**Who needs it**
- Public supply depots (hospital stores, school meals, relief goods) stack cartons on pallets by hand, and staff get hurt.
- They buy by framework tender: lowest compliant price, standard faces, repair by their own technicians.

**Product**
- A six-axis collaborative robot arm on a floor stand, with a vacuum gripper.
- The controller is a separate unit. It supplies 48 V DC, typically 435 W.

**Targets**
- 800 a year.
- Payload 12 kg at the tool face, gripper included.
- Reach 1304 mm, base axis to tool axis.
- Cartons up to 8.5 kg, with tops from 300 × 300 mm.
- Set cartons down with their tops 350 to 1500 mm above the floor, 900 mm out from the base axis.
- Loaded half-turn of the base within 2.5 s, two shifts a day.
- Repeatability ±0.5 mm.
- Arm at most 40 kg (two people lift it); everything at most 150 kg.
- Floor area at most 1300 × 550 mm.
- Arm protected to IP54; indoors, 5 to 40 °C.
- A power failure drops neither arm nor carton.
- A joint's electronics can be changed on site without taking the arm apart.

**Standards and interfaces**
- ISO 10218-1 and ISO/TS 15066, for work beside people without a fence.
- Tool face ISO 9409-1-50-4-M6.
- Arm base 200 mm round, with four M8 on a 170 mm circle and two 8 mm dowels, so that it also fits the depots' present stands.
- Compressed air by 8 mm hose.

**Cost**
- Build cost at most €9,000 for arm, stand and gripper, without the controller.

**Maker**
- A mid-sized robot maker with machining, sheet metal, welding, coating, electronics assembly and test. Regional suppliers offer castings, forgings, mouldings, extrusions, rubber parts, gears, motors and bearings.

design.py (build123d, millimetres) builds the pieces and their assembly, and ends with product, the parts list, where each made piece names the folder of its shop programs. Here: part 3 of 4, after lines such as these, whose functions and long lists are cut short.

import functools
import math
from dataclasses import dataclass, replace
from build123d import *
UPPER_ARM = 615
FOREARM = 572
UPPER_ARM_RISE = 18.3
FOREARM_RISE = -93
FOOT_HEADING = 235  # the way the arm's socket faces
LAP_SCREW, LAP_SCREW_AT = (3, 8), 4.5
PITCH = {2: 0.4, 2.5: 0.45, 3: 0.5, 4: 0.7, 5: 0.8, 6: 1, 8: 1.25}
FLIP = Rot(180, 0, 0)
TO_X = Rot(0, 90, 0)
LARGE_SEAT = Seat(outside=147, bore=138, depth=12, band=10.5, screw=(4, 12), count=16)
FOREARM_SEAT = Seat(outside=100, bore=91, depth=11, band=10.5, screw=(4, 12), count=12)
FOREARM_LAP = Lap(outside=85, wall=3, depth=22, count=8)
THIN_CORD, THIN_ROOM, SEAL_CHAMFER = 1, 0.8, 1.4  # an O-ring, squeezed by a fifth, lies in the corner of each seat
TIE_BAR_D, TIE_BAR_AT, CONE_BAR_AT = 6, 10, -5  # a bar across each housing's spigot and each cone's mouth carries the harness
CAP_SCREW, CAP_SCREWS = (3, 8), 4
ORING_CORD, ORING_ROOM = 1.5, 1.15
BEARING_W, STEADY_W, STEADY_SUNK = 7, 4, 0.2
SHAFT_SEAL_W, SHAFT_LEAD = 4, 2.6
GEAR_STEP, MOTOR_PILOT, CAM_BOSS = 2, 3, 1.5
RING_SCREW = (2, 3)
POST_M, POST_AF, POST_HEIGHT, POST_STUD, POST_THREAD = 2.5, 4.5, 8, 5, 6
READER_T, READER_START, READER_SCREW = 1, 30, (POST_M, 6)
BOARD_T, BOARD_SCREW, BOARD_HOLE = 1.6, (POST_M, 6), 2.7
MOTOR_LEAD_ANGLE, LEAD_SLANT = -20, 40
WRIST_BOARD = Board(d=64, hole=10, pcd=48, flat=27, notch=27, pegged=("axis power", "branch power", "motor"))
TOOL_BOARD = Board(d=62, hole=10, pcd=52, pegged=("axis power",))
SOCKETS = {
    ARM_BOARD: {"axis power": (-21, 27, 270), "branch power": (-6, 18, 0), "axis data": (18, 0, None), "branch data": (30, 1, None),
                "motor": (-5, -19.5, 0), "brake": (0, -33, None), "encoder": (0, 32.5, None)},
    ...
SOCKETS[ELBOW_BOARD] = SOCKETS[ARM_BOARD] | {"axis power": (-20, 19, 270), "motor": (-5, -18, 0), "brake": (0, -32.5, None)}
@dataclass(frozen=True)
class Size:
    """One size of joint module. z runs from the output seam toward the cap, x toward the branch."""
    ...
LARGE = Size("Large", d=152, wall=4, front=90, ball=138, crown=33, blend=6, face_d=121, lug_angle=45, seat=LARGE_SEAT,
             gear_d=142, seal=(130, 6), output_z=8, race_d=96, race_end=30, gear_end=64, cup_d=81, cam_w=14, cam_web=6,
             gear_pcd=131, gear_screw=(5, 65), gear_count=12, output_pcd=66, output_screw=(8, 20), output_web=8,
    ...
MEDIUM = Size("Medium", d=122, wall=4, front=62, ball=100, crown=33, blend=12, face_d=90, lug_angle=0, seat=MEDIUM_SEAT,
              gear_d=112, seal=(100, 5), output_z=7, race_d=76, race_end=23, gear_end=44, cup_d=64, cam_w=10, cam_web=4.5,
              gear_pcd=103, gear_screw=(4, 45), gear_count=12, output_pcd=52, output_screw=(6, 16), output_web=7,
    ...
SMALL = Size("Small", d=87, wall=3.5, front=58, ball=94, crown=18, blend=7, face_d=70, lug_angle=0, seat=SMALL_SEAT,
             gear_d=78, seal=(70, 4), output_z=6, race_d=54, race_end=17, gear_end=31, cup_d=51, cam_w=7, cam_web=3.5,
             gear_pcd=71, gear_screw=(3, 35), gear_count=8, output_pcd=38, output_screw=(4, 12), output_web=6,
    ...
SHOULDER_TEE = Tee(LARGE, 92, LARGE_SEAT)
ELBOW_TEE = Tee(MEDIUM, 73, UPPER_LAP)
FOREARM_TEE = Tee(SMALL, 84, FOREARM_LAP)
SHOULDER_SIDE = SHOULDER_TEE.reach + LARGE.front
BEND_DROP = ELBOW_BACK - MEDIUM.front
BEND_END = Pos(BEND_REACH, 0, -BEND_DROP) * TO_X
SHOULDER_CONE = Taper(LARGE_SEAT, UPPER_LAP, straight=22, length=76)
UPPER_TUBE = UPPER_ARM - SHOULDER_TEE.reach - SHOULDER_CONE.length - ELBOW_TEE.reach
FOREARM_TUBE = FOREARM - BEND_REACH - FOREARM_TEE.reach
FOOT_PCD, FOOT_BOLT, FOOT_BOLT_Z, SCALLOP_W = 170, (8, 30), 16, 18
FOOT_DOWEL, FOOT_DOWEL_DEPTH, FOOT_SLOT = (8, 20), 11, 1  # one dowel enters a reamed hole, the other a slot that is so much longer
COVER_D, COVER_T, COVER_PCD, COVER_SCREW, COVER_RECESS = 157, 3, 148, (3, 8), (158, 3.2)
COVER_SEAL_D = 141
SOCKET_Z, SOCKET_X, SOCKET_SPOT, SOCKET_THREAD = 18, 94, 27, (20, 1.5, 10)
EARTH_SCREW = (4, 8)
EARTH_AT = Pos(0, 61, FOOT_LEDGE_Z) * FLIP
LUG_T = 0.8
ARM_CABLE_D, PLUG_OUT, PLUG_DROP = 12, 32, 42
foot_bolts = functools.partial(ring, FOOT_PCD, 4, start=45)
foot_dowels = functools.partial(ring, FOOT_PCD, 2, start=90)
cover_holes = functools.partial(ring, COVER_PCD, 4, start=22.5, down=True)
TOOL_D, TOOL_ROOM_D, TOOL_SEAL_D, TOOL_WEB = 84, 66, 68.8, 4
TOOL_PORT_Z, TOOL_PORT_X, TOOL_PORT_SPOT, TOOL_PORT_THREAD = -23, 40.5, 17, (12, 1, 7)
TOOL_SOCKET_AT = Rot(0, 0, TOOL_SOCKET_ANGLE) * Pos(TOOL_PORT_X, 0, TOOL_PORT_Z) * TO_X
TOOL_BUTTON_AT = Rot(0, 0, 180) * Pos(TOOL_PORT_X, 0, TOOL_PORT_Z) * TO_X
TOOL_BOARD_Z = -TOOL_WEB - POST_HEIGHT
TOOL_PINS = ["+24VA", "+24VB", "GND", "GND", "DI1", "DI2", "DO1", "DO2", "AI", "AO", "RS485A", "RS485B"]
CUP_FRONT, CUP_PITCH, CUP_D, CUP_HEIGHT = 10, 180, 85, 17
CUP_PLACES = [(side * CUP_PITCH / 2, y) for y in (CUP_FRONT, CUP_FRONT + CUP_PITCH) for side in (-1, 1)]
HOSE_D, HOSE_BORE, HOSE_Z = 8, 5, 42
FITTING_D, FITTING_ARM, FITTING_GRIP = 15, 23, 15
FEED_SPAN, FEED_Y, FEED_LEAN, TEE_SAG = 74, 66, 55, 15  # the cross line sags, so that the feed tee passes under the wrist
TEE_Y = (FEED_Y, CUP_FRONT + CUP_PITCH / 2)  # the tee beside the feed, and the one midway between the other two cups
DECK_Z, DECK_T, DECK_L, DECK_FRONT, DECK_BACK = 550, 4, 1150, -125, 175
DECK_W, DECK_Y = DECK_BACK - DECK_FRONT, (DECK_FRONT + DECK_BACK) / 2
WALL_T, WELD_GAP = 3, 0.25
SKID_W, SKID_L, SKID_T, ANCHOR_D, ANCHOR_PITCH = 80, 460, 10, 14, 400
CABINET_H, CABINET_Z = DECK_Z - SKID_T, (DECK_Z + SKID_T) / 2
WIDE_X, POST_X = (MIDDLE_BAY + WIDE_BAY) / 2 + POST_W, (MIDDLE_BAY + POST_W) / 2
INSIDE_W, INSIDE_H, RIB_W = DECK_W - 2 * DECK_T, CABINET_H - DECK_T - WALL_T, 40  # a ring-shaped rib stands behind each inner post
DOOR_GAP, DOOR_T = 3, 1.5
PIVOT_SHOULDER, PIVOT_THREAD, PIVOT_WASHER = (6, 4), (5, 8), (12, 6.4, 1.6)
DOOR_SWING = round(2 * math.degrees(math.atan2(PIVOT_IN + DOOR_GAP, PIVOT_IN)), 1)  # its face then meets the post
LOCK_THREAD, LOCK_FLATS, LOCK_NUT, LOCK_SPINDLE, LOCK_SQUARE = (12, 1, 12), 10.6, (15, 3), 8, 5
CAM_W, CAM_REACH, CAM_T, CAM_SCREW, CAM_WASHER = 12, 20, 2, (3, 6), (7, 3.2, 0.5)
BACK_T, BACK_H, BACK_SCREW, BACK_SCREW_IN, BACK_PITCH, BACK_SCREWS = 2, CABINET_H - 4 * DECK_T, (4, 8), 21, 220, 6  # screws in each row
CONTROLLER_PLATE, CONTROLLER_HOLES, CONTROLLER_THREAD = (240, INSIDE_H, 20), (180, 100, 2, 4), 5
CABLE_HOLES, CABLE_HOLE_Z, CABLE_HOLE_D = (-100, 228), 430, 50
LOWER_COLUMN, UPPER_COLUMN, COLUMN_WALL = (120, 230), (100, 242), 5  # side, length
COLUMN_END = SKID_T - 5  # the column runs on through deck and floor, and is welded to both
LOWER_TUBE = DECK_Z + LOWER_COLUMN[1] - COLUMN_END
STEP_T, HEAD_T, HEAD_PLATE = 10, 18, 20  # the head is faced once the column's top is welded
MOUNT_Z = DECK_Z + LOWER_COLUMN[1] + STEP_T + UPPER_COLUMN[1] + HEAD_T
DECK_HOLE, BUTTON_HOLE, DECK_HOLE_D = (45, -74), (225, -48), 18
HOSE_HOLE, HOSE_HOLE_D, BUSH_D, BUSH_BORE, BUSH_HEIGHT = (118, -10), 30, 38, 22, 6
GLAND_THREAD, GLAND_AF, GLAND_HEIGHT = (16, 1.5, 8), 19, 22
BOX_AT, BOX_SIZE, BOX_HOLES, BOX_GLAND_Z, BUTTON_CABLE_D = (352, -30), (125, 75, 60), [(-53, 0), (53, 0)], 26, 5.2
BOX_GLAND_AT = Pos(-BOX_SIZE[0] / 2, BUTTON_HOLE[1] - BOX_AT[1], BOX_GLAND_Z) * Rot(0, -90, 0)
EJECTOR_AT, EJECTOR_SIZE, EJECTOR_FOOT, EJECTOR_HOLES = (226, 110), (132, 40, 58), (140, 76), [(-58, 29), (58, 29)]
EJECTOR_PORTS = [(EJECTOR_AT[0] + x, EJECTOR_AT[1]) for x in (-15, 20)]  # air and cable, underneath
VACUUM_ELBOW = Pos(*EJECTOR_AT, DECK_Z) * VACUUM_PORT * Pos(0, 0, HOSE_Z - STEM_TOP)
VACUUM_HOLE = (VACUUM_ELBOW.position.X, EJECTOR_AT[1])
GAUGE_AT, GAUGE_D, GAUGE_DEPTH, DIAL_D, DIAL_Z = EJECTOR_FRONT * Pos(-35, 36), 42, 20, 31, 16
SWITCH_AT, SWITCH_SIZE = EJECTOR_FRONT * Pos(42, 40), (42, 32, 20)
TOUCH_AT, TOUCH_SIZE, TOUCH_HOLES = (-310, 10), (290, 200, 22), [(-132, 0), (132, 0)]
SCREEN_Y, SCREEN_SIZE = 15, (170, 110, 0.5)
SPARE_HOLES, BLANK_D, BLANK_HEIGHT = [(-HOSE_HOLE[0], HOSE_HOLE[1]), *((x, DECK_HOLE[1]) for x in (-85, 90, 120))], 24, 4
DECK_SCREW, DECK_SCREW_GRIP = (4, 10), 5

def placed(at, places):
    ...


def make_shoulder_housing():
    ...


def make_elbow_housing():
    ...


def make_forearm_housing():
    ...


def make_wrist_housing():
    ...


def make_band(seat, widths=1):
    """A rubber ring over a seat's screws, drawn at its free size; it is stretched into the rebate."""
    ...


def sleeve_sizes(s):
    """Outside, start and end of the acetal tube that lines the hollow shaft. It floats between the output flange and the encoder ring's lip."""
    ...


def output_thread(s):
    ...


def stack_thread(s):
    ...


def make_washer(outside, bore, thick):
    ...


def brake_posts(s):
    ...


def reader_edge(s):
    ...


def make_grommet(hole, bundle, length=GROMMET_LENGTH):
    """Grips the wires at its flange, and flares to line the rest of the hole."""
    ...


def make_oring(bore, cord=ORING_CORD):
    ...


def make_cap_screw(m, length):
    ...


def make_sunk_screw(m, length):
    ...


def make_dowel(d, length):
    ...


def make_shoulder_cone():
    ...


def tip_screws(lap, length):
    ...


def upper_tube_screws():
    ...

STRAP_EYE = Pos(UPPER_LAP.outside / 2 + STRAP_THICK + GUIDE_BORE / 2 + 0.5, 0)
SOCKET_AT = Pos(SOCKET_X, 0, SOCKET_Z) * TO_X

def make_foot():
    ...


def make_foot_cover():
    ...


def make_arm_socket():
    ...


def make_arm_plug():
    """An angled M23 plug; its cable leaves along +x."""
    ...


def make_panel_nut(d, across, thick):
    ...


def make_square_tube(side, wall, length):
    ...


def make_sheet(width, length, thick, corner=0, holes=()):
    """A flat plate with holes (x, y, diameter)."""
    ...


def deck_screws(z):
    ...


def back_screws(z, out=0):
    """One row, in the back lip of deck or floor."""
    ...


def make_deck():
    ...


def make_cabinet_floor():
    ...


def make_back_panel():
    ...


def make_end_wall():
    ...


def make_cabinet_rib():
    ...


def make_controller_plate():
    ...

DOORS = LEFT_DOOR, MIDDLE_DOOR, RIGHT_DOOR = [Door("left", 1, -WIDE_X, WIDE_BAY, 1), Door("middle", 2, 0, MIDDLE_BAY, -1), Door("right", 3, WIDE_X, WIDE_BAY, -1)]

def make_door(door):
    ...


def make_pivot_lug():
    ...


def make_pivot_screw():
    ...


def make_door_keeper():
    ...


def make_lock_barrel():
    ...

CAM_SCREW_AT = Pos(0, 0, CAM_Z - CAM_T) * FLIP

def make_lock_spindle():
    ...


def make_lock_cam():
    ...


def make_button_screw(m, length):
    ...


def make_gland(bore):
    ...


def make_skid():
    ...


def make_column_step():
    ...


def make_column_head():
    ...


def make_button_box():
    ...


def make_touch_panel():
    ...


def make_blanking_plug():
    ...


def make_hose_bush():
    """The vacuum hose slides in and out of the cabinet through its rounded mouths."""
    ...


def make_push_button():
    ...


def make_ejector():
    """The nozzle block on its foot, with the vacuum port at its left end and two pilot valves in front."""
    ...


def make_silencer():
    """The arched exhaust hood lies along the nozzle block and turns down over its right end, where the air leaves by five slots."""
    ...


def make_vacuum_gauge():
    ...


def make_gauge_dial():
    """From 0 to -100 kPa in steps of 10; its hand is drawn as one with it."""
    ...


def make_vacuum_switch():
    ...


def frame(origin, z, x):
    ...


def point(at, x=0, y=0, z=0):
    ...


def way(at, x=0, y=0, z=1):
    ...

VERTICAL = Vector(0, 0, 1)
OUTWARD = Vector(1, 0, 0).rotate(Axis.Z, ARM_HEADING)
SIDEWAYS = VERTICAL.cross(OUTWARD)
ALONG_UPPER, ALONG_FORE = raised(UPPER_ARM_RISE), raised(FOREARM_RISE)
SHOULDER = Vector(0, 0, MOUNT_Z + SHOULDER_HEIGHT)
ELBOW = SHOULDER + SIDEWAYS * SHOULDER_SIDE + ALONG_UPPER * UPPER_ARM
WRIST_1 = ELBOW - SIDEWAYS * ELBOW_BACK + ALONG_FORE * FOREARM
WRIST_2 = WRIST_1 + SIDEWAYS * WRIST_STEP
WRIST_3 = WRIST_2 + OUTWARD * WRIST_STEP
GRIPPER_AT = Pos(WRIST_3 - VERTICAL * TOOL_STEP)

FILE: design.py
FOOT_AT = Pos(0, 0, MOUNT_Z) * Rot(0, 0, FOOT_HEADING)


def copies(piece, count, first=1):
    return [f"{piece}-{first + k}" for k in range(count)]


@dataclass
class Module:
    """One of the six joints. "at" is its housing's frame, "out" that of what its output drives."""
    name: str
    number: int
    size: Size
    nth: int  # among the modules of its size
    centre: Vector
    axis: Vector
    branch: Vector
    mark: Vector
    housing: str
    board: str
    body: str
    out_body: str
    at = property(lambda m: frame(m.centre - m.axis * m.size.front, m.axis, m.branch))
    out = property(lambda m: frame(m.centre - m.axis * m.size.front, m.axis, m.mark))
    flange = property(lambda m: "Tool housing-1" if m.number == 6 else m.one("output flange"))
    closed = property(lambda m: f"@{m.name} flange")  # the step after which its hollow shaft is threaded
    liner = property(lambda m: "Tool grommet-1" if m.number == 6 else m.one("flange grommet"))

    def one(self, kind):
        return f"{self.size.name} {kind}-{self.nth}"

    def many(self, kind, count):
        return copies(f"{self.size.name} {kind}", count, (self.nth - 1) * count + 1)

    def own(self, piece):
        return f"{piece}-{self.number}"

    def two(self, piece):
        return copies(piece, 2, 2 * self.number - 1)

    def three(self, piece):
        return copies(piece, 3, 3 * self.number - 2)

    def spacers(self):
        return self.three("Long board spacer") if self.size is LARGE else copies("Board spacer", 3, 3 * (self.number - len(LARGE_MODULES)) - 2)

    def grommets(self):
        """Where the harness is gripped: in the board, and in the output flange."""
        web_z = -TOOL_WEB if self.number == 6 else self.size.output_z - self.size.output_web
        return [self.at * Pos(0, 0, self.size.board_top), self.out * Pos(0, 0, web_z) * FLIP]


MODULES = J1, J2, J3, J4, J5, J6 = [
    Module("base", 1, LARGE, 1, SHOULDER, VERTICAL, SIDEWAYS, way(FOOT_AT, 1, 0, 0), "Shoulder housing-1", "Arm drive board-1", "turret", "stand"),
    Module("shoulder", 2, LARGE, 2, SHOULDER + SIDEWAYS * SHOULDER_SIDE, SIDEWAYS, ALONG_UPPER, -VERTICAL, "Shoulder housing-2", "Arm drive board-2",
           "upper arm", "turret"),
    Module("elbow", 3, MEDIUM, 1, ELBOW, SIDEWAYS, -ALONG_UPPER, ALONG_FORE, "Elbow housing-1", "Elbow drive board-1", "upper arm", "forearm"),
    Module("wrist 1", 4, SMALL, 1, WRIST_1, -SIDEWAYS, -ALONG_FORE, OUTWARD, "Forearm housing-1", "Wrist drive board-1", "forearm", "inner wrist"),
    Module("wrist 2", 5, SMALL, 2, WRIST_2, -OUTWARD, -SIDEWAYS, -VERTICAL, "Wrist housing-1", "Wrist drive board-2", "inner wrist", "outer wrist"),
    Module("wrist 3", 6, SMALL, 3, WRIST_3, VERTICAL, -OUTWARD, Vector(1, 0, 0), "Wrist housing-2", "Wrist drive board-3", "outer wrist", "tool"),
]
LARGE_MODULES, MEDIUM_MODULES, SMALL_MODULES = MODULES[:2], MODULES[2:3], MODULES[3:]
SHOULDER_CONE_AT = J2.at * SHOULDER_TEE.end_at
UPPER_TUBE_AT = SHOULDER_CONE_AT * Pos(0, 0, SHOULDER_CONE.length)
FOREARM_TUBE_AT = J3.out * BEND_END
UPPER_STRAPS = [UPPER_TUBE_AT * Pos(0, 0, z) * Rot(0, 0, -45) for z in (LAP_SCREW_AT, UPPER_TUBE - LAP_SCREW_AT)]
FOREARM_STRAP = FOREARM_TUBE_AT * Pos(0, 0, FOREARM_TUBE - LAP_SCREW_AT) * Rot(0, 0, -85)
UPPER_SCREWS = placed(UPPER_TUBE_AT, upper_tube_screws())
FOREARM_SCREWS = placed(FOREARM_TUBE_AT, tip_screws(FOREARM_LAP, FOREARM_TUBE))
SPIGOTS = [*((m.flange, m.out, m.size.seat) for m in MODULES[:5]), ("Shoulder cone-1", SHOULDER_CONE_AT, LARGE_SEAT),
           ("Forearm tube-1", FOREARM_TUBE_AT, FOREARM_SEAT)]
DECK_AT = Pos(0, DECK_Y, DECK_Z - DECK_T)
HOSE_AT = GRIPPER_AT * Pos(0, 0, HOSE_Z)
AIR_ELBOWS = [HOSE_AT * Pos(x, y) * Rot(0, 0, -90 if y > FEED_Y else 90) for x, y in CUP_PLACES]
HOSE_START = FITTING_ARM - FITTING_GRIP
TO_Y = Rot(-90, 0, 0)
SIDES = (-CUP_PITCH / 2, CUP_PITCH / 2)
SIDE_TEES = [HOSE_AT * Pos(x, y) * Rot(0, 0, math.copysign(90, x)) * Rot(-TEE_SAG, 0, 0) for x, y in zip(SIDES, TEE_Y)]
FEED_AT = SIDE_TEES[0] * Pos(0, FEED_SPAN) * Rot(0, 0, 90) * Rot(FEED_LEAN, 0, 0)
FLOOR_AT = Pos(0, DECK_Y, SKID_T)
WALL_AT = FLOOR_AT * Pos(-WALL_T / 2, 0, WALL_T + INSIDE_H / 2) * TO_X

CONTROLLER_AT = Pos(-WIDE_X, DECK_BACK - 3 * DECK_T - CONTROLLER_PLATE[2], FLOOR_AT.position.Z + WALL_T + INSIDE_H / 2) * TO_Y
BACK_PLACES = placed(FLOOR_AT, back_screws(BACK_SCREW_IN, BACK_T) + back_screws(CABINET_H - BACK_SCREW_IN, BACK_T))
LEFT_EXIT, RIGHT_EXIT = EXITS = [Pos(x, DECK_BACK + BACK_T, CABLE_HOLE_Z) * TO_Y for x in CABLE_HOLES]
VACUUM_AT = Pos(*EJECTOR_AT, DECK_Z)
LOCKS = [door.at * door.lock for door in DOORS]
PIVOTS = [door.at * pivot for door in DOORS for pivot in door.pivots(PIVOT_WASHER[2])]


def make_air_tube(span):
    return make_washer(HOSE_D, HOSE_BORE, span - 2 * HOSE_START)


def each(piece, places):
    return [place * piece for place in places]


def housed(modules, piece, places=(Pos(),)):
    """Copies of a piece in each module's housing frame."""
    return [m.at * place * piece for m in modules for place in places]


def driven(modules, piece, places=(Pos(),)):
    """Copies of a piece on each module's output."""
    return [m.out * place * piece for m in modules for place in places]


def at_z(z):
    return [Pos(0, 0, z)]


# ================================================================ wiring
# Rails: the drives' 48 V comes from the controller through its slow 12 A fuse (575 W lasting, 25 A for a second) and loops through every board;
# AWG16 (15 A), and two AWG20 to a pole (14 A) where base and shoulder twist them, take it to the elbow board, which fuses wrists and tool
# at 6.3 A slow (13 A for a second), on two AWG22 to a pole (8 A).
# The controller plans all moves within these: rated torque at top speed takes 19 A at the shoulder, 12 A at the elbow and 4 A at a wrist,
# and comes in bursts. Its brake chopper stays on the arm's side of the contactors.
# LOGIC, 48 V fused at 1 A, stays on in a stop: each board makes its 3.3 V from it, and each drive its 12 V.
# STOP1 and STOP2, 48 V fused at 1 A each, come from the two channels of the safety relay. STOP1 alone feeds the brakes (0.5 A fuse each; released
# in turn, then held at half voltage) and switches the gate drivers' supply on; STOP2 holds a transistor shut in each brake's return.
# The emergency stop opens both and the contactors: either line alone drops all brakes, without software. Every board reads both lines. Before each
# release the controller makes each live alone, and starts only if all boards report just that one. The bus pair lies between them and LOGIC in the plugs.
# The controller's release button feeds both while the contactors stay open, so that one joint at a time can be moved by hand.
# The tool board makes 24 V at 2 A, on two pins with a return and a 1.25 A fuse each (M12 pins 1.5 A, header 3 A, AWG26 2.5 A); its two outputs
# limit their own current and shut off when hot.
# Each joint's motor (3 leads), brake (2) and encoder reader (6) plug into that joint's own board.
# The ejector's cable has supply, vacuum off, blow-off and the vacuum switch; the arm lifts only while the switch reports a grip.
ARM_WIRE, SHAFT_WIRE, WRIST_WIRE = "AWG16 PTFE flex", "AWG20 PTFE flex", "AWG22 PTFE flex"  # fine strands in thin, slippery walls, which bear the twist
SUPPLY = {"foot": (ARM_WIRE, 12), J1.name: (SHAFT_WIRE, 12), J2.name: (SHAFT_WIRE, 12), J3.name: (ARM_WIRE, 12), J4.name: (WRIST_WIRE, 6.3),
          J5.name: (WRIST_WIRE, 6.3), J6.name: (WRIST_WIRE, 5.2), "tool": (WRIST_WIRE, 1.2)}  # the wires that feed it, and amps
MOTOR_LEADS = {LARGE: "AWG14 PTFE", MEDIUM: "AWG16 PTFE", SMALL: "AWG22 PTFE"}
TAIL = 25  # lines are drawn so far out of the cabinet
TIE_SLANT = 25  # the bundle crosses its bar at this angle from square
TWIST = {LARGE: (168, 1), MEDIUM: (128, 1), SMALL: (112, 2)}  # free length in a hollow shaft, and the turns in which it lies
ARCH, LOW_ARCH = 13, 11  # signal wires rise so far above the board
LUG_PASS = 3  # brake and encoder wires pass beside the cap's lugs
BUS_WIRE, CONTROL_WIRE, SIGNAL_WIRE, ENCODER_WIRE = "AWG28 PTFE flex twisted pair", "AWG28 PTFE flex", "AWG28 PTFE", "AWG30 PTFE"
TOOL_WIRE = "AWG26 PTFE"
BUS_NETS = ["LOGIC", "CANH", "CANL", "STOP1", "STOP2"]  # the data plugs, from pin 1 onward
COLOURS = ["red", "black", "yellow", "green", "blue", "white", "brown", "orange", "violet", "grey", "pink", "turquoise"]
ARM_PINS = {**dict(zip(BUS_NETS, [(3, 4), (4.5, 2), (5, 0), (4.5, -2), (3, -4)])), "+48V": (-4, 0), "GND": (-1, 4), "PE": (-1, -4)}
PAIR_SIDE, PAIR_TAIL = 8, 40  # an inline plug pair lies so far beside its harness, and so far from each fork


def led(at, *points):
    return [point(at, *p) for p in points]


def dressed(start, points, end, **more):
    return {"via": [start, 0, *points, end], "dressed": True, **more}


def on_board(m):
    return m.at * Pos(0, 0, m.size.board_top)


def hold(how, copy, at):
    return {how: copy, "at": at.position, "along": way(at)}


def power_plug(copy, board, top, use, ref):
    return {"board": copy, "ref": ref, "out": way(top * Rot(0, 0, SOCKETS[board][use][2]), 1, 0, 0)}


def through_axis(m):
    """The part of a harness that starts on a module's board and runs down its hollow shaft, where it takes the twist."""
    top, (rear, front) = on_board(m), zip((m.one("board grommet"), m.liner), m.grommets())
    power = [(-19, -7, 6), (-11, -8, 12), (-2, -2, 12)] if m.size.board is not WRIST_BOARD else [(-14, -9, 3), (-9, -9, 12), (0, -1, 12)]
    data = [(SOCKETS[m.size.board]["axis data"][0] - 2, 0, ARCH), (3, 0, ARCH)]
    (free, turns), (bore, start, end) = TWIST[m.size], sleeve_sizes(m.size)
    radius, steps = (bore - m.size.bundle) / 2 - m.size.sleeve_wall - 0.3, 4 * turns
    coil = [point(m.at * Rot(0, 0, 90 * k), radius, 0, end - (end - start) * k / steps) for k in range(1, steps)]
    return {"ends": {"axis power": power_plug(m.board, m.size.board, top, "axis power", "J1"), "axis data": {"board": m.board, "ref": "J3"}},
            "holds": {"board grommet": {**hold("by", *rear), "after": rear[0]}, "flange grommet": {**hold("by", *front), "after": front[0]}},
            "runs": [dressed("axis power", led(top, *power), "board grommet"), dressed("axis data", led(top, *data), "board grommet", cover="twisted"),
                     ["board grommet", free, *coil, "flange grommet"]],
            "plugs": ("axis power", "axis data"), "last": "flange grommet", "way": []}


def through_branch(m):
    """The part that starts on a module's board and leaves past the motor into the housing's branch."""
    s, top, n = m.size, on_board(m), m.name
    x, y, z = s.brake[0] / 2 + 6, 6, s.board_top - 14
    power_y, data_x = SOCKETS[s.board]["branch power"][1], SOCKETS[s.board]["branch data"][0]
    clear = s.stator[0] / 2 + s.carrier_wall + 6
    return {"ends": {f"{n} power": power_plug(m.board, s.board, top, "branch power", "J2"), f"{n} data": {"board": m.board, "ref": "J4"}},
            "holds": {f"{n} fork": {"at": point(m.at, x, y, z), "along": m.axis}},
            "runs": [dressed(f"{n} power", led(top, (x - 9, power_y - 2, 4), (x - 1, y + 2, -2)), f"{n} fork"),
                     dressed(f"{n} data", led(top, (data_x + 2, 1, ARCH), (x - 4, 2, ARCH - 1), (x - 1, y - 2, -2)), f"{n} fork", cover="twisted")],
            "plugs": (f"{n} power", f"{n} data"), "last": f"{n} fork", "way": led(m.at, (clear, y / 2, s.brake_z))}


def in_tool():
    top = J6.out * Pos(0, 0, TOOL_BOARD_Z - BOARD_T) * FLIP
    return {"ends": {"tool power": {**power_plug("Tool board-1", TOOL_BOARD, top, "axis power", "J1"), "after": "Tool board screw-3"},
                     "tool data": {"board": "Tool board-1", "ref": "J2", "after": "Tool board screw-3"}},
            "holds": {"tool fork": {"at": point(top, z=4), "along": way(top)}},
            "runs": [dressed("tool power", led(top, (11, -13, 5), (12, -7, 10), (4, -2, 13)), "tool fork"),
                     dressed("tool data", led(top, (0, 10, 13), (0, 3, 13)), "tool fork", cover="twisted")],
            "plugs": ("tool power", "tool data"), "last": "tool fork", "way": []}


def inline_pair(at, plug, body, mates, side, after):
    """One half of the power and data plugs at which two sub-assemblies part. It lies along z of "at", on that side."""
    ends = {f"inline {use}": {"by": by, "at": point(at, x * PAIR_SIDE), "out": way(at, z=side), "row": way(at, 0, 1, 0), "body": body,
                              "mates": f"{mates}.inline {use}", "after": after} for use, by, x in (("power", plug, 1), ("data", "JST SM 5", -1))}
    return {"ends": ends, "holds": {"inline fork": {"at": point(at, z=side * PAIR_TAIL), "along": way(at)}},
            "runs": [dressed(end, [], "inline fork") for end in ends], "plugs": tuple(ends), "last": "inline fork", "way": []}


def plugged(part, after):
    """The part's plugs go in at a later step."""
    return part | {"ends": {name: end | {"after": after} for name, end in part["ends"].items()}}


def bus_wires(feeds, starts, ends, plus="+48V"):
    size, amps = SUPPLY[feeds]
    pairs = 1 if size == ARM_WIRE else 2
    kinds = [("LOGIC", f"{CONTROL_WIRE} orange", 0.25), ("CANH", f"{BUS_WIRE} yellow", 0.05), ("CANL", f"{BUS_WIRE} green", 0.05),
             ("STOP1", f"{CONTROL_WIRE} violet", 0.3), ("STOP2", f"{CONTROL_WIRE} white", 0.01),
             *[(plus, f"{size} red", amps / pairs), ("GND", f"{size} black", amps / pairs)] * pairs]
    return [[net, a, b, wire, load] for (net, wire, load), a, b in zip(kinds, starts, ends)]


def bus_pins(feeds, part):
    """Beyond the elbow each wire has a contact of its own; in an XT30 both wires of a pole are soldered into one cup."""
    (power, data), poles = part["plugs"], (2, 1, 4, 3) if SUPPLY[feeds][0] == WRIST_WIRE else (2, 1, 2, 1)
    return [*(f"{data}.{pin}" for pin in range(1, len(BUS_NETS) + 1)), *(f"{power}.{pin}" for pin in poles)]


def link(feeds, after, first, second, lengths, ties={}, bend=(), name="", plus="+48V"):
    """Supply and bus from one board to the next; in the tubes they lie in braid."""
    between = [item for pair in zip(ties, lengths[1:]) for item in pair]
    trunk = {"via": [first["last"], lengths[0], *first["way"], *bend, *between, *second["way"], second["last"]], **({"cover": "braid"} if ties else {})}
    return {"name": name or f"{feeds.capitalize()} feed", "after": after, "ends": first["ends"] | second["ends"],
            "holds": first["holds"] | ties | second["holds"], "runs": [*first["runs"], trunk, *second["runs"]],
            "wires": bus_wires(feeds, bus_pins(feeds, first), bus_pins(feeds, second), plus)}


def bar_ties(cone, cone_at, m, tee, slant):
    """The harness is tied in the far housing first. Tube and cone are threaded on, and it is tied in the cone's open mouth."""
    beside = TIE_BAR_D / 2 + 3
    return {"cone": {**hold("tie", cone, cone_at * Pos(beside, 0, CONE_BAR_AT) * Rot(TIE_SLANT, 0, 0)), "after": cone},
            "spigot": hold("tie", m.housing, m.at * tee.end_at * Pos(beside, 0, TIE_BAR_AT) * Rot(slant, 0, 0))}


def socket_lead(pair):
    """The socket comes with these leads; their plugs and lug pass its hole."""
    socket = FOOT_AT * SOCKET_AT * Pos(0, 0, -SOCKET_THREAD[2])
    return {"name": "Socket lead", "after": "Arm socket-1",
            "ends": {**pair["ends"], "socket": {"on": "Arm socket-1", "by": "lead", "at": socket.position, "out": -way(socket),
                                                "pins": {net: point(socket, *place) for net, place in ARM_PINS.items()}},
                     "earth": {"on": "Earth screw-1", "by": "ring M4", "at": (FOOT_AT * EARTH_AT).position, "out": way(FOOT_AT, 0, -1, 0), "row": -VERTICAL,
                               "after": "Earth screw-1"}},
            "holds": pair["holds"],
            "runs": [dressed("socket", [], pair["last"]), dressed(pair["last"], led(FOOT_AT, (25, 22, 35), (3, 30, 65)), "earth"), *pair["runs"]],
            "wires": [*bus_wires("foot", [f"socket.{net}" for net in ARM_PINS], bus_pins("foot", pair)), ["PE", "socket.PE", "earth.1", "AWG16 PTFE green-yellow"]]}


def leads(name, after, unit, at, row, board, ref, points, wires, plug={}, **cover):
    """The wires of one bought unit, in one plug. wires: net, size and amps, from pin 1 onward."""
    return {"name": name, "after": after, "runs": [dressed("unit", points, "plug", **cover)],
            "ends": {"unit": {"on": unit, "by": "lead", "at": at.position, "out": way(at), "row": row}, "plug": {"board": board, "ref": ref, **plug}},
            "wires": [[net, f"unit.{k + 1}", f"plug.{k + 1}", f"{size} {COLOURS[k]}", amps] for k, (net, size, amps) in enumerate(wires)]}


def module_leads(m):
    s, top, name, after = m.size, on_board(m), m.name.capitalize(), m.three("Board screw")[-1]
    side, inside = m.at * Rot(0, 0, MOTOR_LEAD_ANGLE), s.ledge_d / 2 - 0.3 * s.lead_slot_w
    (motor_y, brake_y, plug_y), edge = (SOCKETS[s.board][use][1] for use in ("motor", "brake", "encoder")), s.brake[0] / 2
    return [
        leads(f"{name} motor", after, m.one("stator"), side * Pos(s.winding_d / 2 - 0.3, 0, s.lead_z) * Rot(0, LEAD_SLANT, 0), way(side, 0, 1, 0), m.board, "J5",
              led(side, (inside, 0, s.brake_z + 1), (edge + 4.5, 0, s.board_z - 3), (edge + 3, 0, s.board_top + 1.5)) + led(top, (edge - 4, motor_y, 4.5)),
              [(phase, MOTOR_LEADS[s], CATALOGUE[s]["motor"][2]) for phase in "UVW"], {"fitted_in_place": True}, cover="sleeve"),
        leads(f"{name} brake", after, m.one("brake"), m.at * Pos(0, -edge, s.brake_z + 4) * Rot(90, 0, 0), m.branch, m.board, "J6",
              led(m.at, (0, -edge - 5, s.brake_z + 10)) + led(top, (LUG_PASS, brake_y - 9, 2), (LUG_PASS + 1, brake_y - 7.5, LOW_ARCH), (0, brake_y - 2, LOW_ARCH)),
              [(net, SIGNAL_WIRE, 0.25) for net in ("FUSED", "BRAKE")]),
        leads(f"{name} encoder", after, m.one("encoder reader"), m.at * Pos(0, reader_edge(s), s.reader_z + READER_T + 0.75) * TO_Y, m.branch, m.board, "J7",
              led(top, (LUG_PASS - 1, plug_y + 8.5, -4.8), (LUG_PASS + 2, plug_y + 7.5, LOW_ARCH), (0, plug_y - 1, LOW_ARCH)),
              [(net, ENCODER_WIRE, 0.05) for net in ("+3V3", "GND", "SCK", "MISO", "CS1", "CS2")]),
    ]


def tool_leads():
    socket, button = (J6.out * at * Pos(0, 0, -TOOL_PORT_THREAD[2]) * FLIP for at in (TOOL_SOCKET_AT, TOOL_BUTTON_AT))
    across = way(J6.out, 0, 1, 0)
    return [leads("Tool socket", "Tool socket-1", "Tool socket-1", socket, across, "Tool board-1", "J3", led(J6.out, (19.5, 19.5, -23), (18, 12, -28), (20, 2, -29.5)),
                  [(net, TOOL_WIRE, 1 if net in TOOL_PINS[:4] else 0.7 if net.startswith("DO") else 0.1) for net in TOOL_PINS], {"fitted_in_place": True}),
            leads("Tool button", "Tool button-1", "Tool button-1", button, across, "Tool board-1", "J4", led(J6.out, (-29, 0, -23), (-25, 0, -26.5), (-19, 0, -26.5)),
                  [(net, SIGNAL_WIRE, 0.02) for net in ("GND", "BUTTON", "LAMP")])]


def leaving(place):
    """The end of a line that leaves by a grommet in the back."""
    return {"by": "open", "at": point(place, z=TAIL), "out": -way(place)}


def arm_cable():
    """Hangs across the column and goes on through the cabinet to the controller."""
    plug, deck = FOOT_AT * SOCKET_AT * Pos(PLUG_DROP, 0, PLUG_OUT), Pos(*DECK_HOLE, DECK_Z)
    return {"name": "Arm cable", "after": "Arm plug-1",
            "ends": {"arm": {"on": "Arm socket-1", "drawn": "Arm plug-1", "by": "M23 8", "at": plug.position, "out": -VERTICAL, "fitted_in_place": True},
                     "controller": leaving(LEFT_EXIT * Pos(6, 6))},
            "holds": {"deck": hold("by", "Deck grommet-1", deck)},
            "runs": [["arm", 540, *led(deck, (-80, -12, 310), (-10, -2, 225), (30, 0, 140)), "deck",
                      540, *led(deck, (-10, 0, -100), (-75, -5, -185), (-140, 65, -195), (-139, 190, -135)), "controller"]],
            "cables": [{"kind": "3x2.5 + 5x0.25 screened cable", "d": ARM_CABLE_D, "from": "arm", "to": "controller", "amps": SUPPLY[J1.name][1]}]}


def deck_line(name, unit, at, by, free, place, kind, d, **more):
    """Goes from the underside of a unit on the deck to the controller or the air supply."""
    return {"name": name, "after": "@back", "runs": [["unit", free, point(place, z=-30), "on"]],
            "cables": [{"kind": kind, "d": d, "from": "unit", "to": "on", **more}],
            "ends": {"unit": {"on": unit, "by": by, "at": Vector(*at, DECK_Z), "out": -VERTICAL}, "on": leaving(place)}}


def button_cable():
    gland, deck, place = Pos(*BOX_AT, DECK_Z) * BOX_GLAND_AT, Pos(*BUTTON_HOLE, DECK_Z), RIGHT_EXIT * Pos(0, 12)
    return {"name": "Button cable", "after": "@back",
            "ends": {"box": {"on": "Button box-1", "by": "screw", "at": point(gland, z=-GLAND_THREAD[2] - 1), "out": way(gland), "fitted_in_place": True},
                     "controller": leaving(place)},
            "holds": {"gland": hold("by", "Box gland-1", gland * Pos(0, 0, GLAND_HEIGHT / 2)), "deck": hold("by", "Button cable grommet-1", deck)},
            "runs": [["box", 18, "gland", 68, "deck", 325, point(place, z=-160), "controller"]],
            "cables": [{"kind": "4x0.34 cable", "d": BUTTON_CABLE_D, "from": "box", "to": "controller", "amps": 0.1}]}


def fitting(copy, port):
    """A hose's end in the push-in port that lies along z of "port"."""
    return {"on": copy, "by": "fitting", "at": point(port, z=FITTING_ARM), "out": way(port)}


def hose(name, after, ends, length, points=()):
    first, last = ends
    return {"name": name, "after": after, "ends": ends, "runs": [[first, length, *points, last]],
            "cables": [{"kind": "clear PU hose", "d": HOSE_D, "from": first, "to": last}]}


def through(guide):
    return led(guide, (0, 0, 15), (0, 0, 0), (0, 0, -15))


def vacuum_hose():
    """It lies close along the arm, and slides in the upper arm's two eyes and the deck's bush. All its slack hangs in the cabinet, in a loop of 1400
    that pays out up to 1100: a whole turn of the base or of wrist 3 draws about 300, and the whole length shares their twist."""
    (shoulder, elbow), bush = (strap * STRAP_EYE for strap in UPPER_STRAPS), Pos(*HOSE_HOLE, DECK_Z)
    points = [*led(GRIPPER_AT, (-10, 100, 75), (-5, 108, 130), (0, 108, 190)),
              *led(J3.out, (250, -50, -45), (60, -62, -15), (0, -68, 0), (-48, -48, 5), (-68, 0, 12)), *through(elbow), *through(shoulder),
              *led(J2.at, (100, -62, 35), (0, -84, 10), (-70, -60, 0), (-95, 0, -10)), *led(bush, (60, -20, 530), (55, 0, 380), (5, 0, 160)), *through(bush),
              *led(bush, (0, 0, -270), (60, 10, -420), (200, 30, -470), (330, 60, -420), (370, 80, -300), (300, 100, -210), (170, 110, -180), (45, 120, -130)),
              Vector(*VACUUM_HOLE, DECK_Z - 40)]
    ends = {"gripper": fitting("Air tee-3", FEED_AT * TO_Y), "ejector": fitting("Air elbow-5", VACUUM_ELBOW * TO_X)}
    return hose("Vacuum hose", "Forearm strap-1", ends, 3560, points)


def cross_hose():
    return hose("Cross hose", "@right air line", {"feed": fitting("Air tee-3", FEED_AT * TO_X), "cups": fitting("Air tee-2", SIDE_TEES[1] * TO_Y)}, 82)


def harnesses():
    """Each hollow shaft is threaded on the bench, and its two split grommets then close round the wires."""
    upper = bar_ties("Shoulder cone-1", SHOULDER_CONE_AT, J3, ELBOW_TEE, TIE_SLANT)
    fore = bar_ties("Forearm tube-1", FOREARM_TUBE_AT, J4, FOREARM_TEE, -TIE_SLANT)
    in_foot = functools.partial(inline_pair, FOOT_AT * Pos(10, 0, SOCKET_Z + 6) * TO_X, "XT30", "stand", after="@base module")
    in_bend = functools.partial(inline_pair, J3.out * Pos(22, 0, -BEND_DROP - 4) * TO_X, "Micro-Fit 2x2", "forearm", after="@forearm")
    return [*(harness for m in MODULES for harness in module_leads(m)), socket_lead(in_foot("Base feed", 1)),
            link(J1.name, J1.closed, through_axis(J1), in_foot("Socket lead", -1), [110], bend=led(FOOT_AT, (-42, 0, 50))),
            link(J2.name, J2.closed, plugged(through_branch(J1), "@shoulder module"), through_axis(J2), [70]),
            link(J3.name, "@elbow module", plugged(through_branch(J2), "@upper arm"), through_branch(J3), [110, 470, 70], upper),
            link(J4.name, J3.closed, through_axis(J3), in_bend("Wrist 1 feed", -1), [85], bend=led(J3.out, (-25, 0, -42)), name="Elbow lead",
                 plus="WRISTS>+48V"),
            link(J4.name, "@wrist 1 module", in_bend("Elbow lead", 1), through_branch(J4), [26, 406, 82], fore),
            link(J5.name, J4.closed, through_axis(J4), plugged(through_branch(J5), "@wrist 2 module"), [41]),
            link(J6.name, J5.closed, through_axis(J5), plugged(through_branch(J6), "@wrist 3 module"), [41]),
            link("tool", J6.closed, through_axis(J6), in_tool(), [14]), *tool_leads(), arm_cable(), vacuum_hose(), cross_hose(), button_cable(),
            deck_line("Air supply", "Ejector-1", EJECTOR_PORTS[0], "fitting", 170, RIGHT_EXIT * Pos(-9, -5), "PU hose", HOSE_D),
            deck_line("Valve cable", "Ejector-1", EJECTOR_PORTS[1], "M12 5", 135, RIGHT_EXIT * Pos(9, -5), "5x0.34 cable", 5.6, amps=0.2),
            deck_line("Panel cable", "Touch panel-1", TOUCH_AT, "M12 4", 345, LEFT_EXIT * Pos(-10, 0), "4x0.25 screened cable", 5.2, amps=0.25)]


# ================================================================ what each module is made of, and how it goes together
def made(name, material, finish):
    return {name: {"folder": name.lower().replace(" ", "_"), "material": material, "finish": finish}}


def bought(what, finish, grams, material="steel", threads=()):
    return {"bought": what, "finish": finish, "material": material, "grams": grams, **({"threads": list(threads)} if threads else {})}


def screw(standard, size):
    # every screw but the earth screw has a nylon locking patch, and the caps' screws a sealing coat under the head
    return {"bought": f"{standard} M{size[0]}x{size[1]}"}


def dowel(size):
    return {"bought": "ISO2338 {}x{}".format(*size)}


def thread(at, d, length, pitch=None, male=False):
    return {"male": male, "d": d, "pitch": pitch or PITCH[d], "from": point(at), "to": point(at, z=-length)}


def threads(places, d, length):
    return [thread(at, d, length) for at in places]


def standoff(height):
    return bought(f"hexagon standoff M{POST_M} x {height}, male and female", "brass", round(height / 7, 1), "brass",
                  [thread(Pos(), POST_M, POST_STUD, male=True), thread(Pos(0, 0, height), POST_M, POST_THREAD)])


CASTING = "aluminium A356"
# without 24 V it goes on sucking, and without air its non-return valve keeps the vacuum while the arm sets the carton down
EJECTOR = "vacuum ejector, -80 kPa, with normally open 24 V valve, blow-off, non-return valve, vacuum switch, gauge and silencer"
LOCK = "quarter-turn cam lock M12 x 1, with sprung detents and stops at both ends"
TOUCH = "operator's display with a resistive touch foil, 8 inch, 24 V 6 W, RS485"
WHITE, GREY = "#f2f4f5 paint", "#d5d8df paint"
# catalogue data. gear: size, lasting and peak N m, and it passes 70% of the motor's torque; motor: lasting and peak N m, and amps rms;
# the motors are wound for 38.5, 35.6 and 35.6 V of back-EMF at top speed (peak, line to line), which leaves a fifth of the 48 V or more to drive the current;
# grams: gear (five parts), stator, rotor, brake, ball bearing, steady bearing
CATALOGUE = {
    LARGE: dict(gear=(32, 281, 433), motor=(4.05, 6.7, 18), brake=4, bearing=6807, steady=6706, speed=120,
                grams=(800, 780, 680, 90, 280, 940, 350, 560, 30, 8)),
    MEDIUM: dict(gear=(25, 140, 204), motor=(2, 3.3, 12), brake=2, bearing=6806, steady=6705, speed=150,
                 grams=(380, 370, 320, 45, 135, 460, 215, 330, 26, 7)),
    SMALL: dict(gear=(20, 34, 57), motor=(0.5, 1.1, 4.2), brake=0.7, bearing=6804, steady=6702, speed=210,
                grams=(150, 140, 130, 28, 60, 170, 60, 150, 18, 4)),
}


def module_pieces(s):
    c, n = CATALOGUE[s], s.name
    outer, inner, spline, cup, cam, stator, rotor, brake, bearing, steady = c["grams"]
    gear = "strain wave reducer with sealed crossed roller bearing, size {}, 100:1, {} N m, {} N m peak".format(*c["gear"])
    motor = "frameless brushless motor {} x {}, 48 V, {} N m, {} N m peak, {} A".format(s.stator[0], s.stator[2], *c["motor"])
    holding = f"spring-applied brake 48 V, {c['brake']} N m"
    ball = f"ball bearing {c['bearing']}-2RZ C3, {s.shaft_d} x {s.bearing_d} x {BEARING_W}"
    sealed = "ball bearing {}-2RS C3, {} x {} x {}".format(c["steady"], *s.steady, STEADY_W)
    return {
        **made(f"{n} output flange", "aluminium 7075-T6", "aluminium"), **made(f"{n} hollow shaft", "aluminium 6061-T6", "aluminium"),
        **made(f"{n} cable sleeve", "acetal (POM)", "white plastic"), **made(f"{n} rotor shaft", "alloy steel 42CrMo4", "steel"),
        **made(f"{n} bearing plate", "aluminium 6061-T6", "aluminium"), **made(f"{n} motor carrier", "aluminium 6061-T6", "aluminium"),
        **made(f"{n} cap", "PC-ABS", "#565c66 plastic"), **made(f"{n} cap face", "PC-ABS", "#f2f4f5 plastic"),
        **made(f"{n} seam band", "rubber NBR", "black rubber"),
        f"{n} roller outer ring": bought(gear, "steel", outer),
        f"{n} roller inner ring": bought(gear, "steel", inner, threads=threads(s.output_holes(s.output_z), s.output_screw[0], output_thread(s))),
        f"{n} circular spline": bought(gear, "blackened steel", spline, threads=threads(s.stack_holes(s.spline_z), s.stack_screw[0], stack_thread(s))),
        f"{n} flexspline": bought(gear, "steel", cup),
        f"{n} wave generator": bought(gear, "steel", cam, threads=threads(s.cam_holes(s.hub_z), s.cam_screw[0], s.cam_web + CAM_BOSS)),
        f"{n} stator": bought(motor, "copper", stator),
        f"{n} rotor": bought(motor, "blackened steel", rotor),
        f"{n} brake": bought(holding, "zinc steel", brake, threads=threads(brake_posts(s), POST_M, POST_THREAD)),
        f"{n} brake disc": bought(holding, "#5a4632 plastic", round(brake / 20)),
        f"{n} bearing inner": bought(ball, "steel", round(0.4 * bearing)),
        f"{n} bearing outer": bought(ball, "steel", round(0.6 * bearing)),
        # this thin section is not in DIN 3760: a seal maker moulds it to order
        f"{n} output seal": bought(f"thin rotary lip seal {s.seal[0]} x {s.seal_d} x {s.seal[1]}", "black rubber", round(s.seal_d * s.seal[1] / 40), "rubber NBR"),
        f"{n} shaft seal": bought(f"rotary lip seal {s.land_d} x {s.bearing_d} x {SHAFT_SEAL_W}", "black rubber", 3, "rubber FKM"),
        f"{n} wave spring": {**bought(f"wave washer for a {s.bearing_d} bearing bore, 0.4 thick, 1.6 free", "blackened steel", 1, "spring steel"), "flexible": True},
        f"{n} circlip": {**bought(f"snap ring WR{s.shaft_d}", "blackened steel", round(math.prod(s.clip) / 40, 1), "spring steel"), "flexible": True},
        f"{n} bore clip": {**bought(f"snap ring BR{s.bearing_d}", "blackened steel", round(math.prod(s.bore_clip) / 45, 1), "spring steel"), "flexible": True},
        f"{n} motor encoder ring": bought(f"magnetic encoder ring, 17 bit, bore {s.shaft_tip:g}", "#3a3230 plastic", round(s.shaft_d * 0.7),
                                          threads=threads(s.motor_ring_screws(), *RING_SCREW)),
        f"{n} output encoder ring": bought(f"magnetic encoder ring, 20 bit absolute, bore {s.hollow[1]}", "#3a3230 plastic", round(s.shaft_d / 3),
                                           threads=threads(s.output_ring_screws(), *RING_SCREW)),
        f"{n} encoder reader": bought(f"two-track magnetic encoder reader 3.3 V, SPI, multi-turn with a batteryless turn counter, bore {s.ring_hub + 1:g}",
                                      "#1d4f8c plastic", round(s.reader_d / 9), "FR4"),
        f"{n} steady inner": bought(sealed, "steel", steady / 2),
        f"{n} steady outer": bought(sealed, "steel", steady / 2),
        f"{n} board grommet": bought(f"split cable grommet {s.board.hole} / {s.bundle}", "black rubber", 1, "rubber EPDM"),
        f"{n} flange grommet": bought(f"long split cable grommet {s.board.hole} / {s.bundle}", "black rubber", 2, "rubber EPDM"),
        f"{n} seam O-ring": {"bought": f"ORING {s.seat.oring}x{THIN_CORD}"},
        f"{n} gear O-ring": {"bought": f"ORING {s.gear_oring}x{ORING_CORD}"},
        f"{n} cap O-ring": {"bought": f"ORING {s.cap_pilot}x{ORING_CORD}"},
        f"{n} gear screw": screw("ISO4762", s.gear_screw), f"{n} output screw": screw("ISO4762", s.output_screw),
        f"{n} cam screw": screw("ISO4762", s.cam_screw), f"{n} brake screw": screw("ISO4762", s.brake_screw),
        f"{n} stack screw": screw("ISO10642", s.stack_screw), f"{n} seam screw": screw("ISO10642", s.seat.screw),
        f"{n} cap screw": screw("ISO10642", CAP_SCREW),
    }


def fixed_copies(m):
    s = m.size
    kinds = ["roller outer ring", "circular spline", "bearing plate", "motor carrier", "stator", "brake", "output seal", "shaft seal", "wave spring",
             "bore clip", "encoder reader", "cap", "cap face", "cap O-ring", "gear O-ring", "board grommet"]
    bridge = [m.own("Heat bridge"), m.own("Gap pad"), *m.two("Bridge screw")] if s is LARGE else []
    return [m.housing, m.board, *map(m.one, kinds), *m.many("bearing outer", 2), *m.many("gear screw", s.gear_count), *m.many("brake screw", 3),
            *m.many("stack screw", 2), m.own("Stack dowel"), *m.many("cap screw", CAP_SCREWS), *m.three("Standoff"), *m.two("Reader dowel"),
            *m.three("Reader screw"), *m.spacers(), *m.three("Board screw"), *bridge]


def output_copies(m):
    screws = copies("Tool housing screw", 8) if m is J6 else [*m.many("output screw", 8), *m.many("seam screw", m.size.seat.count),
                                                                m.one("seam band"), m.one("seam O-ring"), m.own("Seam pin")]
    return [m.flange, *map(m.one, ["roller inner ring", "flexspline", "hollow shaft", "cable sleeve", "output encoder ring", "steady inner"]), *screws,
            m.liner, m.own("Flange dowel"), *m.two("Output ring screw")]


def rotor_copies(m):
    return [*map(m.one, ["rotor shaft", "steady outer", "wave generator", "rotor", "circlip", "brake disc", "motor encoder ring"]), *m.many("bearing inner", 2),
            *m.many("cam screw", 4), *m.two("Motor ring screw")]


def module_joins(m, rim):
    # the band grips by its own stretch
    pairs = [("stator", "motor carrier", "glue"), ("rotor", "rotor shaft", "glue"), ("hollow shaft", "roller inner ring", "press"),
             ("steady outer", "wave generator", "press"), ("shaft seal", "bearing plate", "press"), ("cap face", "cap", "snap")]
    rear, front = m.one("board grommet"), m.liner
    return [*([m.one(a), m.one(b), how] for a, b, how in pairs), *([inner, m.one("rotor shaft"), "press"] for inner in m.many("bearing inner", 2)),
            [m.many("bearing outer", 2)[0], m.one("bearing plate"), "press"], [m.one("output seal"), m.housing, "press"],
            [m.own("Stack dowel"), m.one("circular spline"), "press"], [m.own("Flange dowel"), m.flange, "press"],
            *([pin, m.one("brake"), "press"] for pin in m.two("Reader dowel")),
            [rear, m.board, "press"], [front, m.flange, "press"], *([[m.one("seam band"), rim, "press"]] if rim else [])]


def put(names, direction=None, travel=40):
    step = {"put": [names] if isinstance(names, str) else list(names)}
    return step if direction is None else {**step, "from": direction, "travel": travel}


def put_round(names, places, travel=20):
    return [put(name, way(place), travel) for name, place in zip(names, places)]


def stretched(band):
    # the band is a closed ring that is stretched over the joint
    return {"put": [band], "in_place": "opened"}


def group(name, *steps):
    return {"group": name, "steps": list(steps)}


def module_steps(m):
    """The drive is screwed together and tested as a cartridge. It goes into its housing from the output end, where its dowel finds the ledge.
    All three bearings are pressed outside the gear, each by its tight ring, while the wave generator's hub stands on the anvil.
    The dowels are pressed into the loose circular spline and output flange, so that no bearing takes the force.
    The rotor is then turned slowly into the flexspline, and the steady bearing slides onto the hollow shaft."""
    s, n, back, front = m.size, m.name, m.axis, -m.axis
    inner, outer, far = m.many("bearing inner", 2), m.many("bearing outer", 2), s.board_top + 20
    bridge = [put(m.own("Heat bridge"), back), put(m.two("Bridge screw"), back), put(m.own("Gap pad"), back)] if s is LARGE else []
    return [
        group(f"{n} plate", put(m.one("bearing plate")), put(m.one("shaft seal"), front), put([inner[0], outer[0]], back), put(m.one("bore clip"), back)),
        group(f"{n} brake", put([m.one("brake"), m.one("brake disc")]), put(m.two("Reader dowel"), back)),
        group(f"{n} motor", put(m.one("motor carrier")), put(m.one("stator"), front, far)),
        group(f"{n} rotor", put(m.one("wave generator")), put([m.one("steady inner"), m.one("steady outer")], back), put(m.one("rotor shaft"), back),
              put(m.many("cam screw", 4), back, far), put(f"@{n} plate", back, far), put(m.one("rotor"), back, far),
              put([inner[1], outer[1]], back, far), put(m.one("circlip"), back, far)),
        group(f"{n} spline", put(m.one("circular spline")), put(m.own("Stack dowel"), back)),
        group(f"{n} flange", put(m.flange), put(m.own("Flange dowel"), back)),
        group(f"{n} drive", put(map(m.one, ["roller outer ring", "roller inner ring", "flexspline"])),
              put(m.one("hollow shaft"), front, far), put(f"@{n} spline", back, far),
              put(m.one("gear O-ring"), back, far), put(f"@{n} rotor", back, far), put(m.one("wave spring"), back, far),
              put(f"@{n} motor", back, far), put(m.many("stack screw", 2), back, far),
              put(f"@{n} brake", back), put(m.many("brake screw", 3), back), put(m.one("cable sleeve"), front, far),
              put(m.one("motor encoder ring"), back), *put_round(m.two("Motor ring screw"), placed(m.at, s.motor_ring_screws()), s.d / 2),
              put(m.one("output encoder ring"), back), *put_round(m.two("Output ring screw"), placed(m.out, s.output_ring_screws()), s.d / 2),
              put(m.three("Standoff"), back), put(m.spacers(), back), put(m.one("encoder reader"), back), put(m.three("Reader screw"), back),
              *bridge, put(m.board, back), put(m.three("Board screw"), back)),
        group(f"{n} module", put(m.housing), put(f"@{n} drive", front, far), put(m.many("gear screw", s.gear_count), front, far),
              put(m.one("output seal"), front), put(f"@{n} flange", front),
              put(copies("Tool housing screw", 8) if m is J6 else m.many("output screw", 8), front, 60),
              *([] if m is J6 else put_round([m.own("Seam pin")], placed(m.out, s.seat.pin()))), put(m.one("board grommet"), back), put(m.liner, front)),
    ]


def link_steps(name, m, parts, root_at, seat, pin, screws, places):
    """A link is built on the bench, over its harness. The screws clock and hold each lap while the epoxy cures on its etched, primed faces."""
    along, piece = way(root_at), name.capitalize()
    return [group(name, put(f"@{m.name} module"), *(put(part, -along) for part in parts), *put_round(screws, places),
                  *put_round([pin], placed(root_at, seat.pin()))),
            put(f"{piece} O-ring-1", along), put(f"@{name}", along), *put_round(copies(f"{piece} screw", seat.count), placed(root_at, seat.screws())),
            stretched(f"{piece} band-1")]


def seam_steps(m, what, direction):
    return [put(m.one("seam O-ring"), direction), put(what, direction),
            *put_round(m.many("seam screw", m.size.seat.count), placed(m.out, m.size.seat.screws())), stretched(m.one("seam band"))]


def cap_steps(m):
    up = way(m.at * m.size.cap_at)
    return [put(m.one("cap O-ring"), up), put(m.one("cap"), up), put(m.many("cap screw", CAP_SCREWS), up), put(m.one("cap face"), up)]


def stand_welds():
    """MIG welds. The column is welded all round to deck and floor; the cabinet's outer seams are closed and ground smooth, its ribs stitched."""
    pairs = [(wall, sheet) for wall in [*copies("End wall", 2), *copies("Cabinet rib", 2), "Controller plate-1", "Lower column-1"]
             for sheet in ("Deck-1", "Cabinet floor-1")]
    pairs += [(part, "Cabinet floor-1") for part in [*copies("Skid", 2), "Deck-1"]]
    pairs += [(part, "Deck-1") for part in [*copies("Pivot lug", len(PIVOTS)), *copies("Door keeper", len(DOORS))]]
    column = ["Lower column-1", "Column step-1", "Upper column-1", "Column head-1"]
    return [[a, b, "weld"] for a, b in [*pairs, *zip(column, column[1:])]]

def door_joints(door):
    leaf, lock = f"{door.name} door", f"{door.name} lock"
    return [{"name": leaf, "type": "hinge", "on": "stand", "moves": leaf, "at": point(door.at * door.pivots(-DOOR_T / 2)[0]), "axis": VERTICAL * door.hand,
             "range": [0, DOOR_SWING], "after": {lock: 90}},
            {"name": lock, "type": "hinge", "on": leaf, "moves": lock, "at": point(door.at * door.lock), "axis": way(door.at, z=-door.hand), "range": [0, 90],
             "holds_by": [door.own("Lock barrel"), door.own("Lock spindle")]}]


def door_stops(door):
    return [{"joint": f"{door.name} door", "at": angle, "between": [f"{door.piece}-1", other]}
            for angle, other in ((0, door.own("Door keeper")), (DOOR_SWING, "Deck-1"))]


def door_steps(door):
    out, lower, upper = way(door.at), *door.two("Pivot screw")
    return [group(f"{door.name} door", put(f"{door.piece}-1"), put(map(door.own, ["Lock barrel", "Lock spindle"]), out), put(door.own("Lock nut"), -out)),
            put(door.own("Pivot washer"), out), put(f"@{door.name} door", out),
            *({"put": [pivot], "path": [VERTICAL * rise, -out * DECK_W]} for pivot, rise in ((lower, 60), (upper, -60))),
            *(put(door.own(part), -out, DECK_W) for part in ("Lock cam", "Cam washer", "Lock screw"))]


def air_joins():
    # each tube is not pressed but gripped by the collets of two fittings
    runs = [("Short air tube-1", "Air elbow-1", "Air tee-1"), ("Half air tube-1", "Air elbow-2", "Air tee-2"),
            ("Long air tube-1", "Air elbow-3", "Air tee-1"), ("Half air tube-2", "Air elbow-4", "Air tee-2"), ("Feed air tube-1", "Air tee-1", "Air tee-3")]
    return [[tube, fitting, "press"] for tube, *fittings in runs for fitting in fittings]


def pose(heading, reach, height):
    """Joint values that bring J4 to this reach and height from the shoulder, with the gripper level and square to the stand."""
    fold = -math.acos((reach ** 2 + height ** 2 - UPPER_ARM ** 2 - FOREARM ** 2) / (2 * UPPER_ARM * FOREARM))
    rise = math.atan2(height, reach) - math.atan2(FOREARM * math.sin(fold), UPPER_ARM + FOREARM * math.cos(fold))
    shoulder, forearm = UPPER_ARM_RISE - math.degrees(rise), FOREARM_RISE - math.degrees(rise + fold)
    return {"base": heading, "shoulder": round(shoulder, 1), "elbow": round(forearm - shoulder, 1), "wrist 1": round(-forearm, 1), "wrist 3": -heading}


if __name__ == "__main__":
    assembly = Compound(children=[
        *each(make_skid(), [Pos(x, DECK_Y, 0) for x in (SKID_W / 2 - DECK_L / 2, DECK_L / 2 - SKID_W / 2)]),  # Skid
        FLOOR_AT * make_cabinet_floor(),  # Cabinet floor-1
        Pos(0, DECK_BACK, CABINET_Z) * TO_Y * make_back_panel(),  # Back panel-1
        *each(make_button_screw(*BACK_SCREW), BACK_PLACES),  # Back screw
        *each(make_grommet(CABLE_HOLE_D, CABLE_HOLE_D - 8), EXITS),  # Panel grommet
        *each(make_end_wall(), [Pos(side * (DECK_L - WALL_T) / 2, 0) * WALL_AT for side in (-1, 1)]),  # End wall
        *each(make_cabinet_rib(), [Pos(side * POST_X, 0) * WALL_AT for side in (-1, 1)]),  # Cabinet rib
        CONTROLLER_AT * make_controller_plate(),  # Controller plate-1
        DECK_AT * make_deck(),  # Deck-1
        LEFT_DOOR.at * make_door(LEFT_DOOR),  # Left door-1
        MIDDLE_DOOR.at * make_door(MIDDLE_DOOR),  # Middle door-1
        RIGHT_DOOR.at * make_door(RIGHT_DOOR),  # Right door-1
        *each(make_pivot_lug(), PIVOTS),  # Pivot lug
        *each(make_pivot_screw(), PIVOTS),  # Pivot screw
        *each(make_washer(*PIVOT_WASHER), PIVOTS[::2]),  # Pivot washer
        *each(make_door_keeper(), [door.at * door.keeper for door in DOORS]),  # Door keeper
        *each(make_lock_barrel(), LOCKS),  # Lock barrel
        *each(make_panel_nut(LOCK_THREAD[0], *LOCK_NUT), [lock * Pos(0, 0, -DOOR_T) * FLIP for lock in LOCKS]),  # Lock nut
        *each(make_lock_spindle(), LOCKS),  # Lock spindle
        *each(make_lock_cam(), LOCKS),  # Lock cam
        *each(make_washer(*CAM_WASHER), [lock * CAM_SCREW_AT for lock in LOCKS]),  # Cam washer
        *each(make_cap_screw(*CAM_SCREW), [lock * CAM_SCREW_AT * Pos(0, 0, CAM_WASHER[2]) for lock in LOCKS]),  # Lock screw
        Pos(0, 0, COLUMN_END) * make_square_tube(LOWER_COLUMN[0], COLUMN_WALL, LOWER_TUBE),  # Lower column-1
        Pos(0, 0, DECK_Z + LOWER_COLUMN[1]) * make_column_step(),  # Column step-1
        Pos(0, 0, DECK_Z + LOWER_COLUMN[1] + STEP_T) * make_square_tube(UPPER_COLUMN[0], COLUMN_WALL, UPPER_COLUMN[1]),  # Upper column-1
        FOOT_AT * Pos(0, 0, -HEAD_T) * make_column_head(),  # Column head-1
        Pos(*DECK_HOLE, DECK_Z) * make_grommet(DECK_HOLE_D, ARM_CABLE_D, DECK_T),  # Deck grommet-1
        Pos(*BUTTON_HOLE, DECK_Z) * make_grommet(DECK_HOLE_D, BUTTON_CABLE_D, DECK_T),  # Button cable grommet-1
        Pos(*VACUUM_HOLE, DECK_Z) * make_grommet(DECK_HOLE_D, HOSE_D, DECK_T),  # Hose grommet-1
        Pos(*HOSE_HOLE, DECK_Z) * make_hose_bush(),  # Hose bush-1
        Pos(*BOX_AT, DECK_Z) * make_button_box(),  # Button box-1
        Pos(*BOX_AT, DECK_Z) * BOX_GLAND_AT * make_gland(BUTTON_CABLE_D),  # Box gland-1
        *each(make_push_button(), [Pos(BOX_AT[0] + x, BOX_AT[1], DECK_Z + BOX_SIZE[2]) for x in (-24, 24)]),  # Push button
        VACUUM_AT * make_ejector(),  # Ejector-1
        VACUUM_AT * make_silencer(),  # Ejector silencer-1
        VACUUM_AT * GAUGE_AT * make_vacuum_gauge(),  # Vacuum gauge-1
        VACUUM_AT * GAUGE_AT * Pos(0, 0, DIAL_Z) * make_gauge_dial(),  # Gauge dial-1
        VACUUM_AT * SWITCH_AT * make_vacuum_switch(),  # Vacuum switch-1
        Pos(*TOUCH_AT, DECK_Z) * make_touch_panel(),  # Touch panel-1
        Pos(*TOUCH_AT, DECK_Z) * Pos(0, SCREEN_Y, TOUCH_SIZE[2] - SCREEN_SIZE[2]) * make_sheet(*SCREEN_SIZE),  # Touch screen-1
        *each(make_blanking_plug(), [Pos(x, y, DECK_Z) for x, y in SPARE_HOLES]),  # Blanking plug
        *each(make_cap_screw(*DECK_SCREW), placed(DECK_AT, deck_screws(DECK_T + DECK_SCREW_GRIP))),  # Deck screw

        FOOT_AT * make_foot(),  # Foot-1
        FOOT_AT * Pos(0, 0, COVER_RECESS[1] + ORING_ROOM / 2) * make_oring(COVER_SEAL_D - 2 * ORING_CORD),  # Foot O-ring-1
        FOOT_AT * Pos(0, 0, COVER_RECESS[1] - COVER_T) * make_foot_cover(),  # Foot cover-1
        *each(make_sunk_screw(*COVER_SCREW), placed(FOOT_AT, cover_holes(COVER_RECESS[1] - COVER_T))),  # Cover screw
        *each(make_cap_screw(*FOOT_BOLT), placed(FOOT_AT, foot_bolts(FOOT_BOLT_Z))),  # Foot bolt
        *each(make_dowel(*FOOT_DOWEL), placed(FOOT_AT, foot_dowels(-FOOT_DOWEL[1] / 2))),  # Foot dowel
        FOOT_AT * SOCKET_AT * make_arm_socket(),  # Arm socket-1
        FOOT_AT * SOCKET_AT * make_arm_plug(),  # Arm plug-1
        FOOT_AT * EARTH_AT * Pos(0, 0, LUG_T) * make_cap_screw(*EARTH_SCREW),  # Earth screw-1

        *housed(LARGE_MODULES, make_shoulder_housing()),  # Shoulder housing
        J3.at * make_elbow_housing(),  # Elbow housing-1
        J4.at * make_forearm_housing(),  # Forearm housing-1
        *housed([J5, J6], make_wrist_housing()),  # Wrist housing
        SHOULDER_CONE_AT * make_shoulder_cone(),  # Shoulder cone-1
        SHOULDER_CONE_AT * make_band(LARGE_SEAT, 2),  # Upper arm band-1
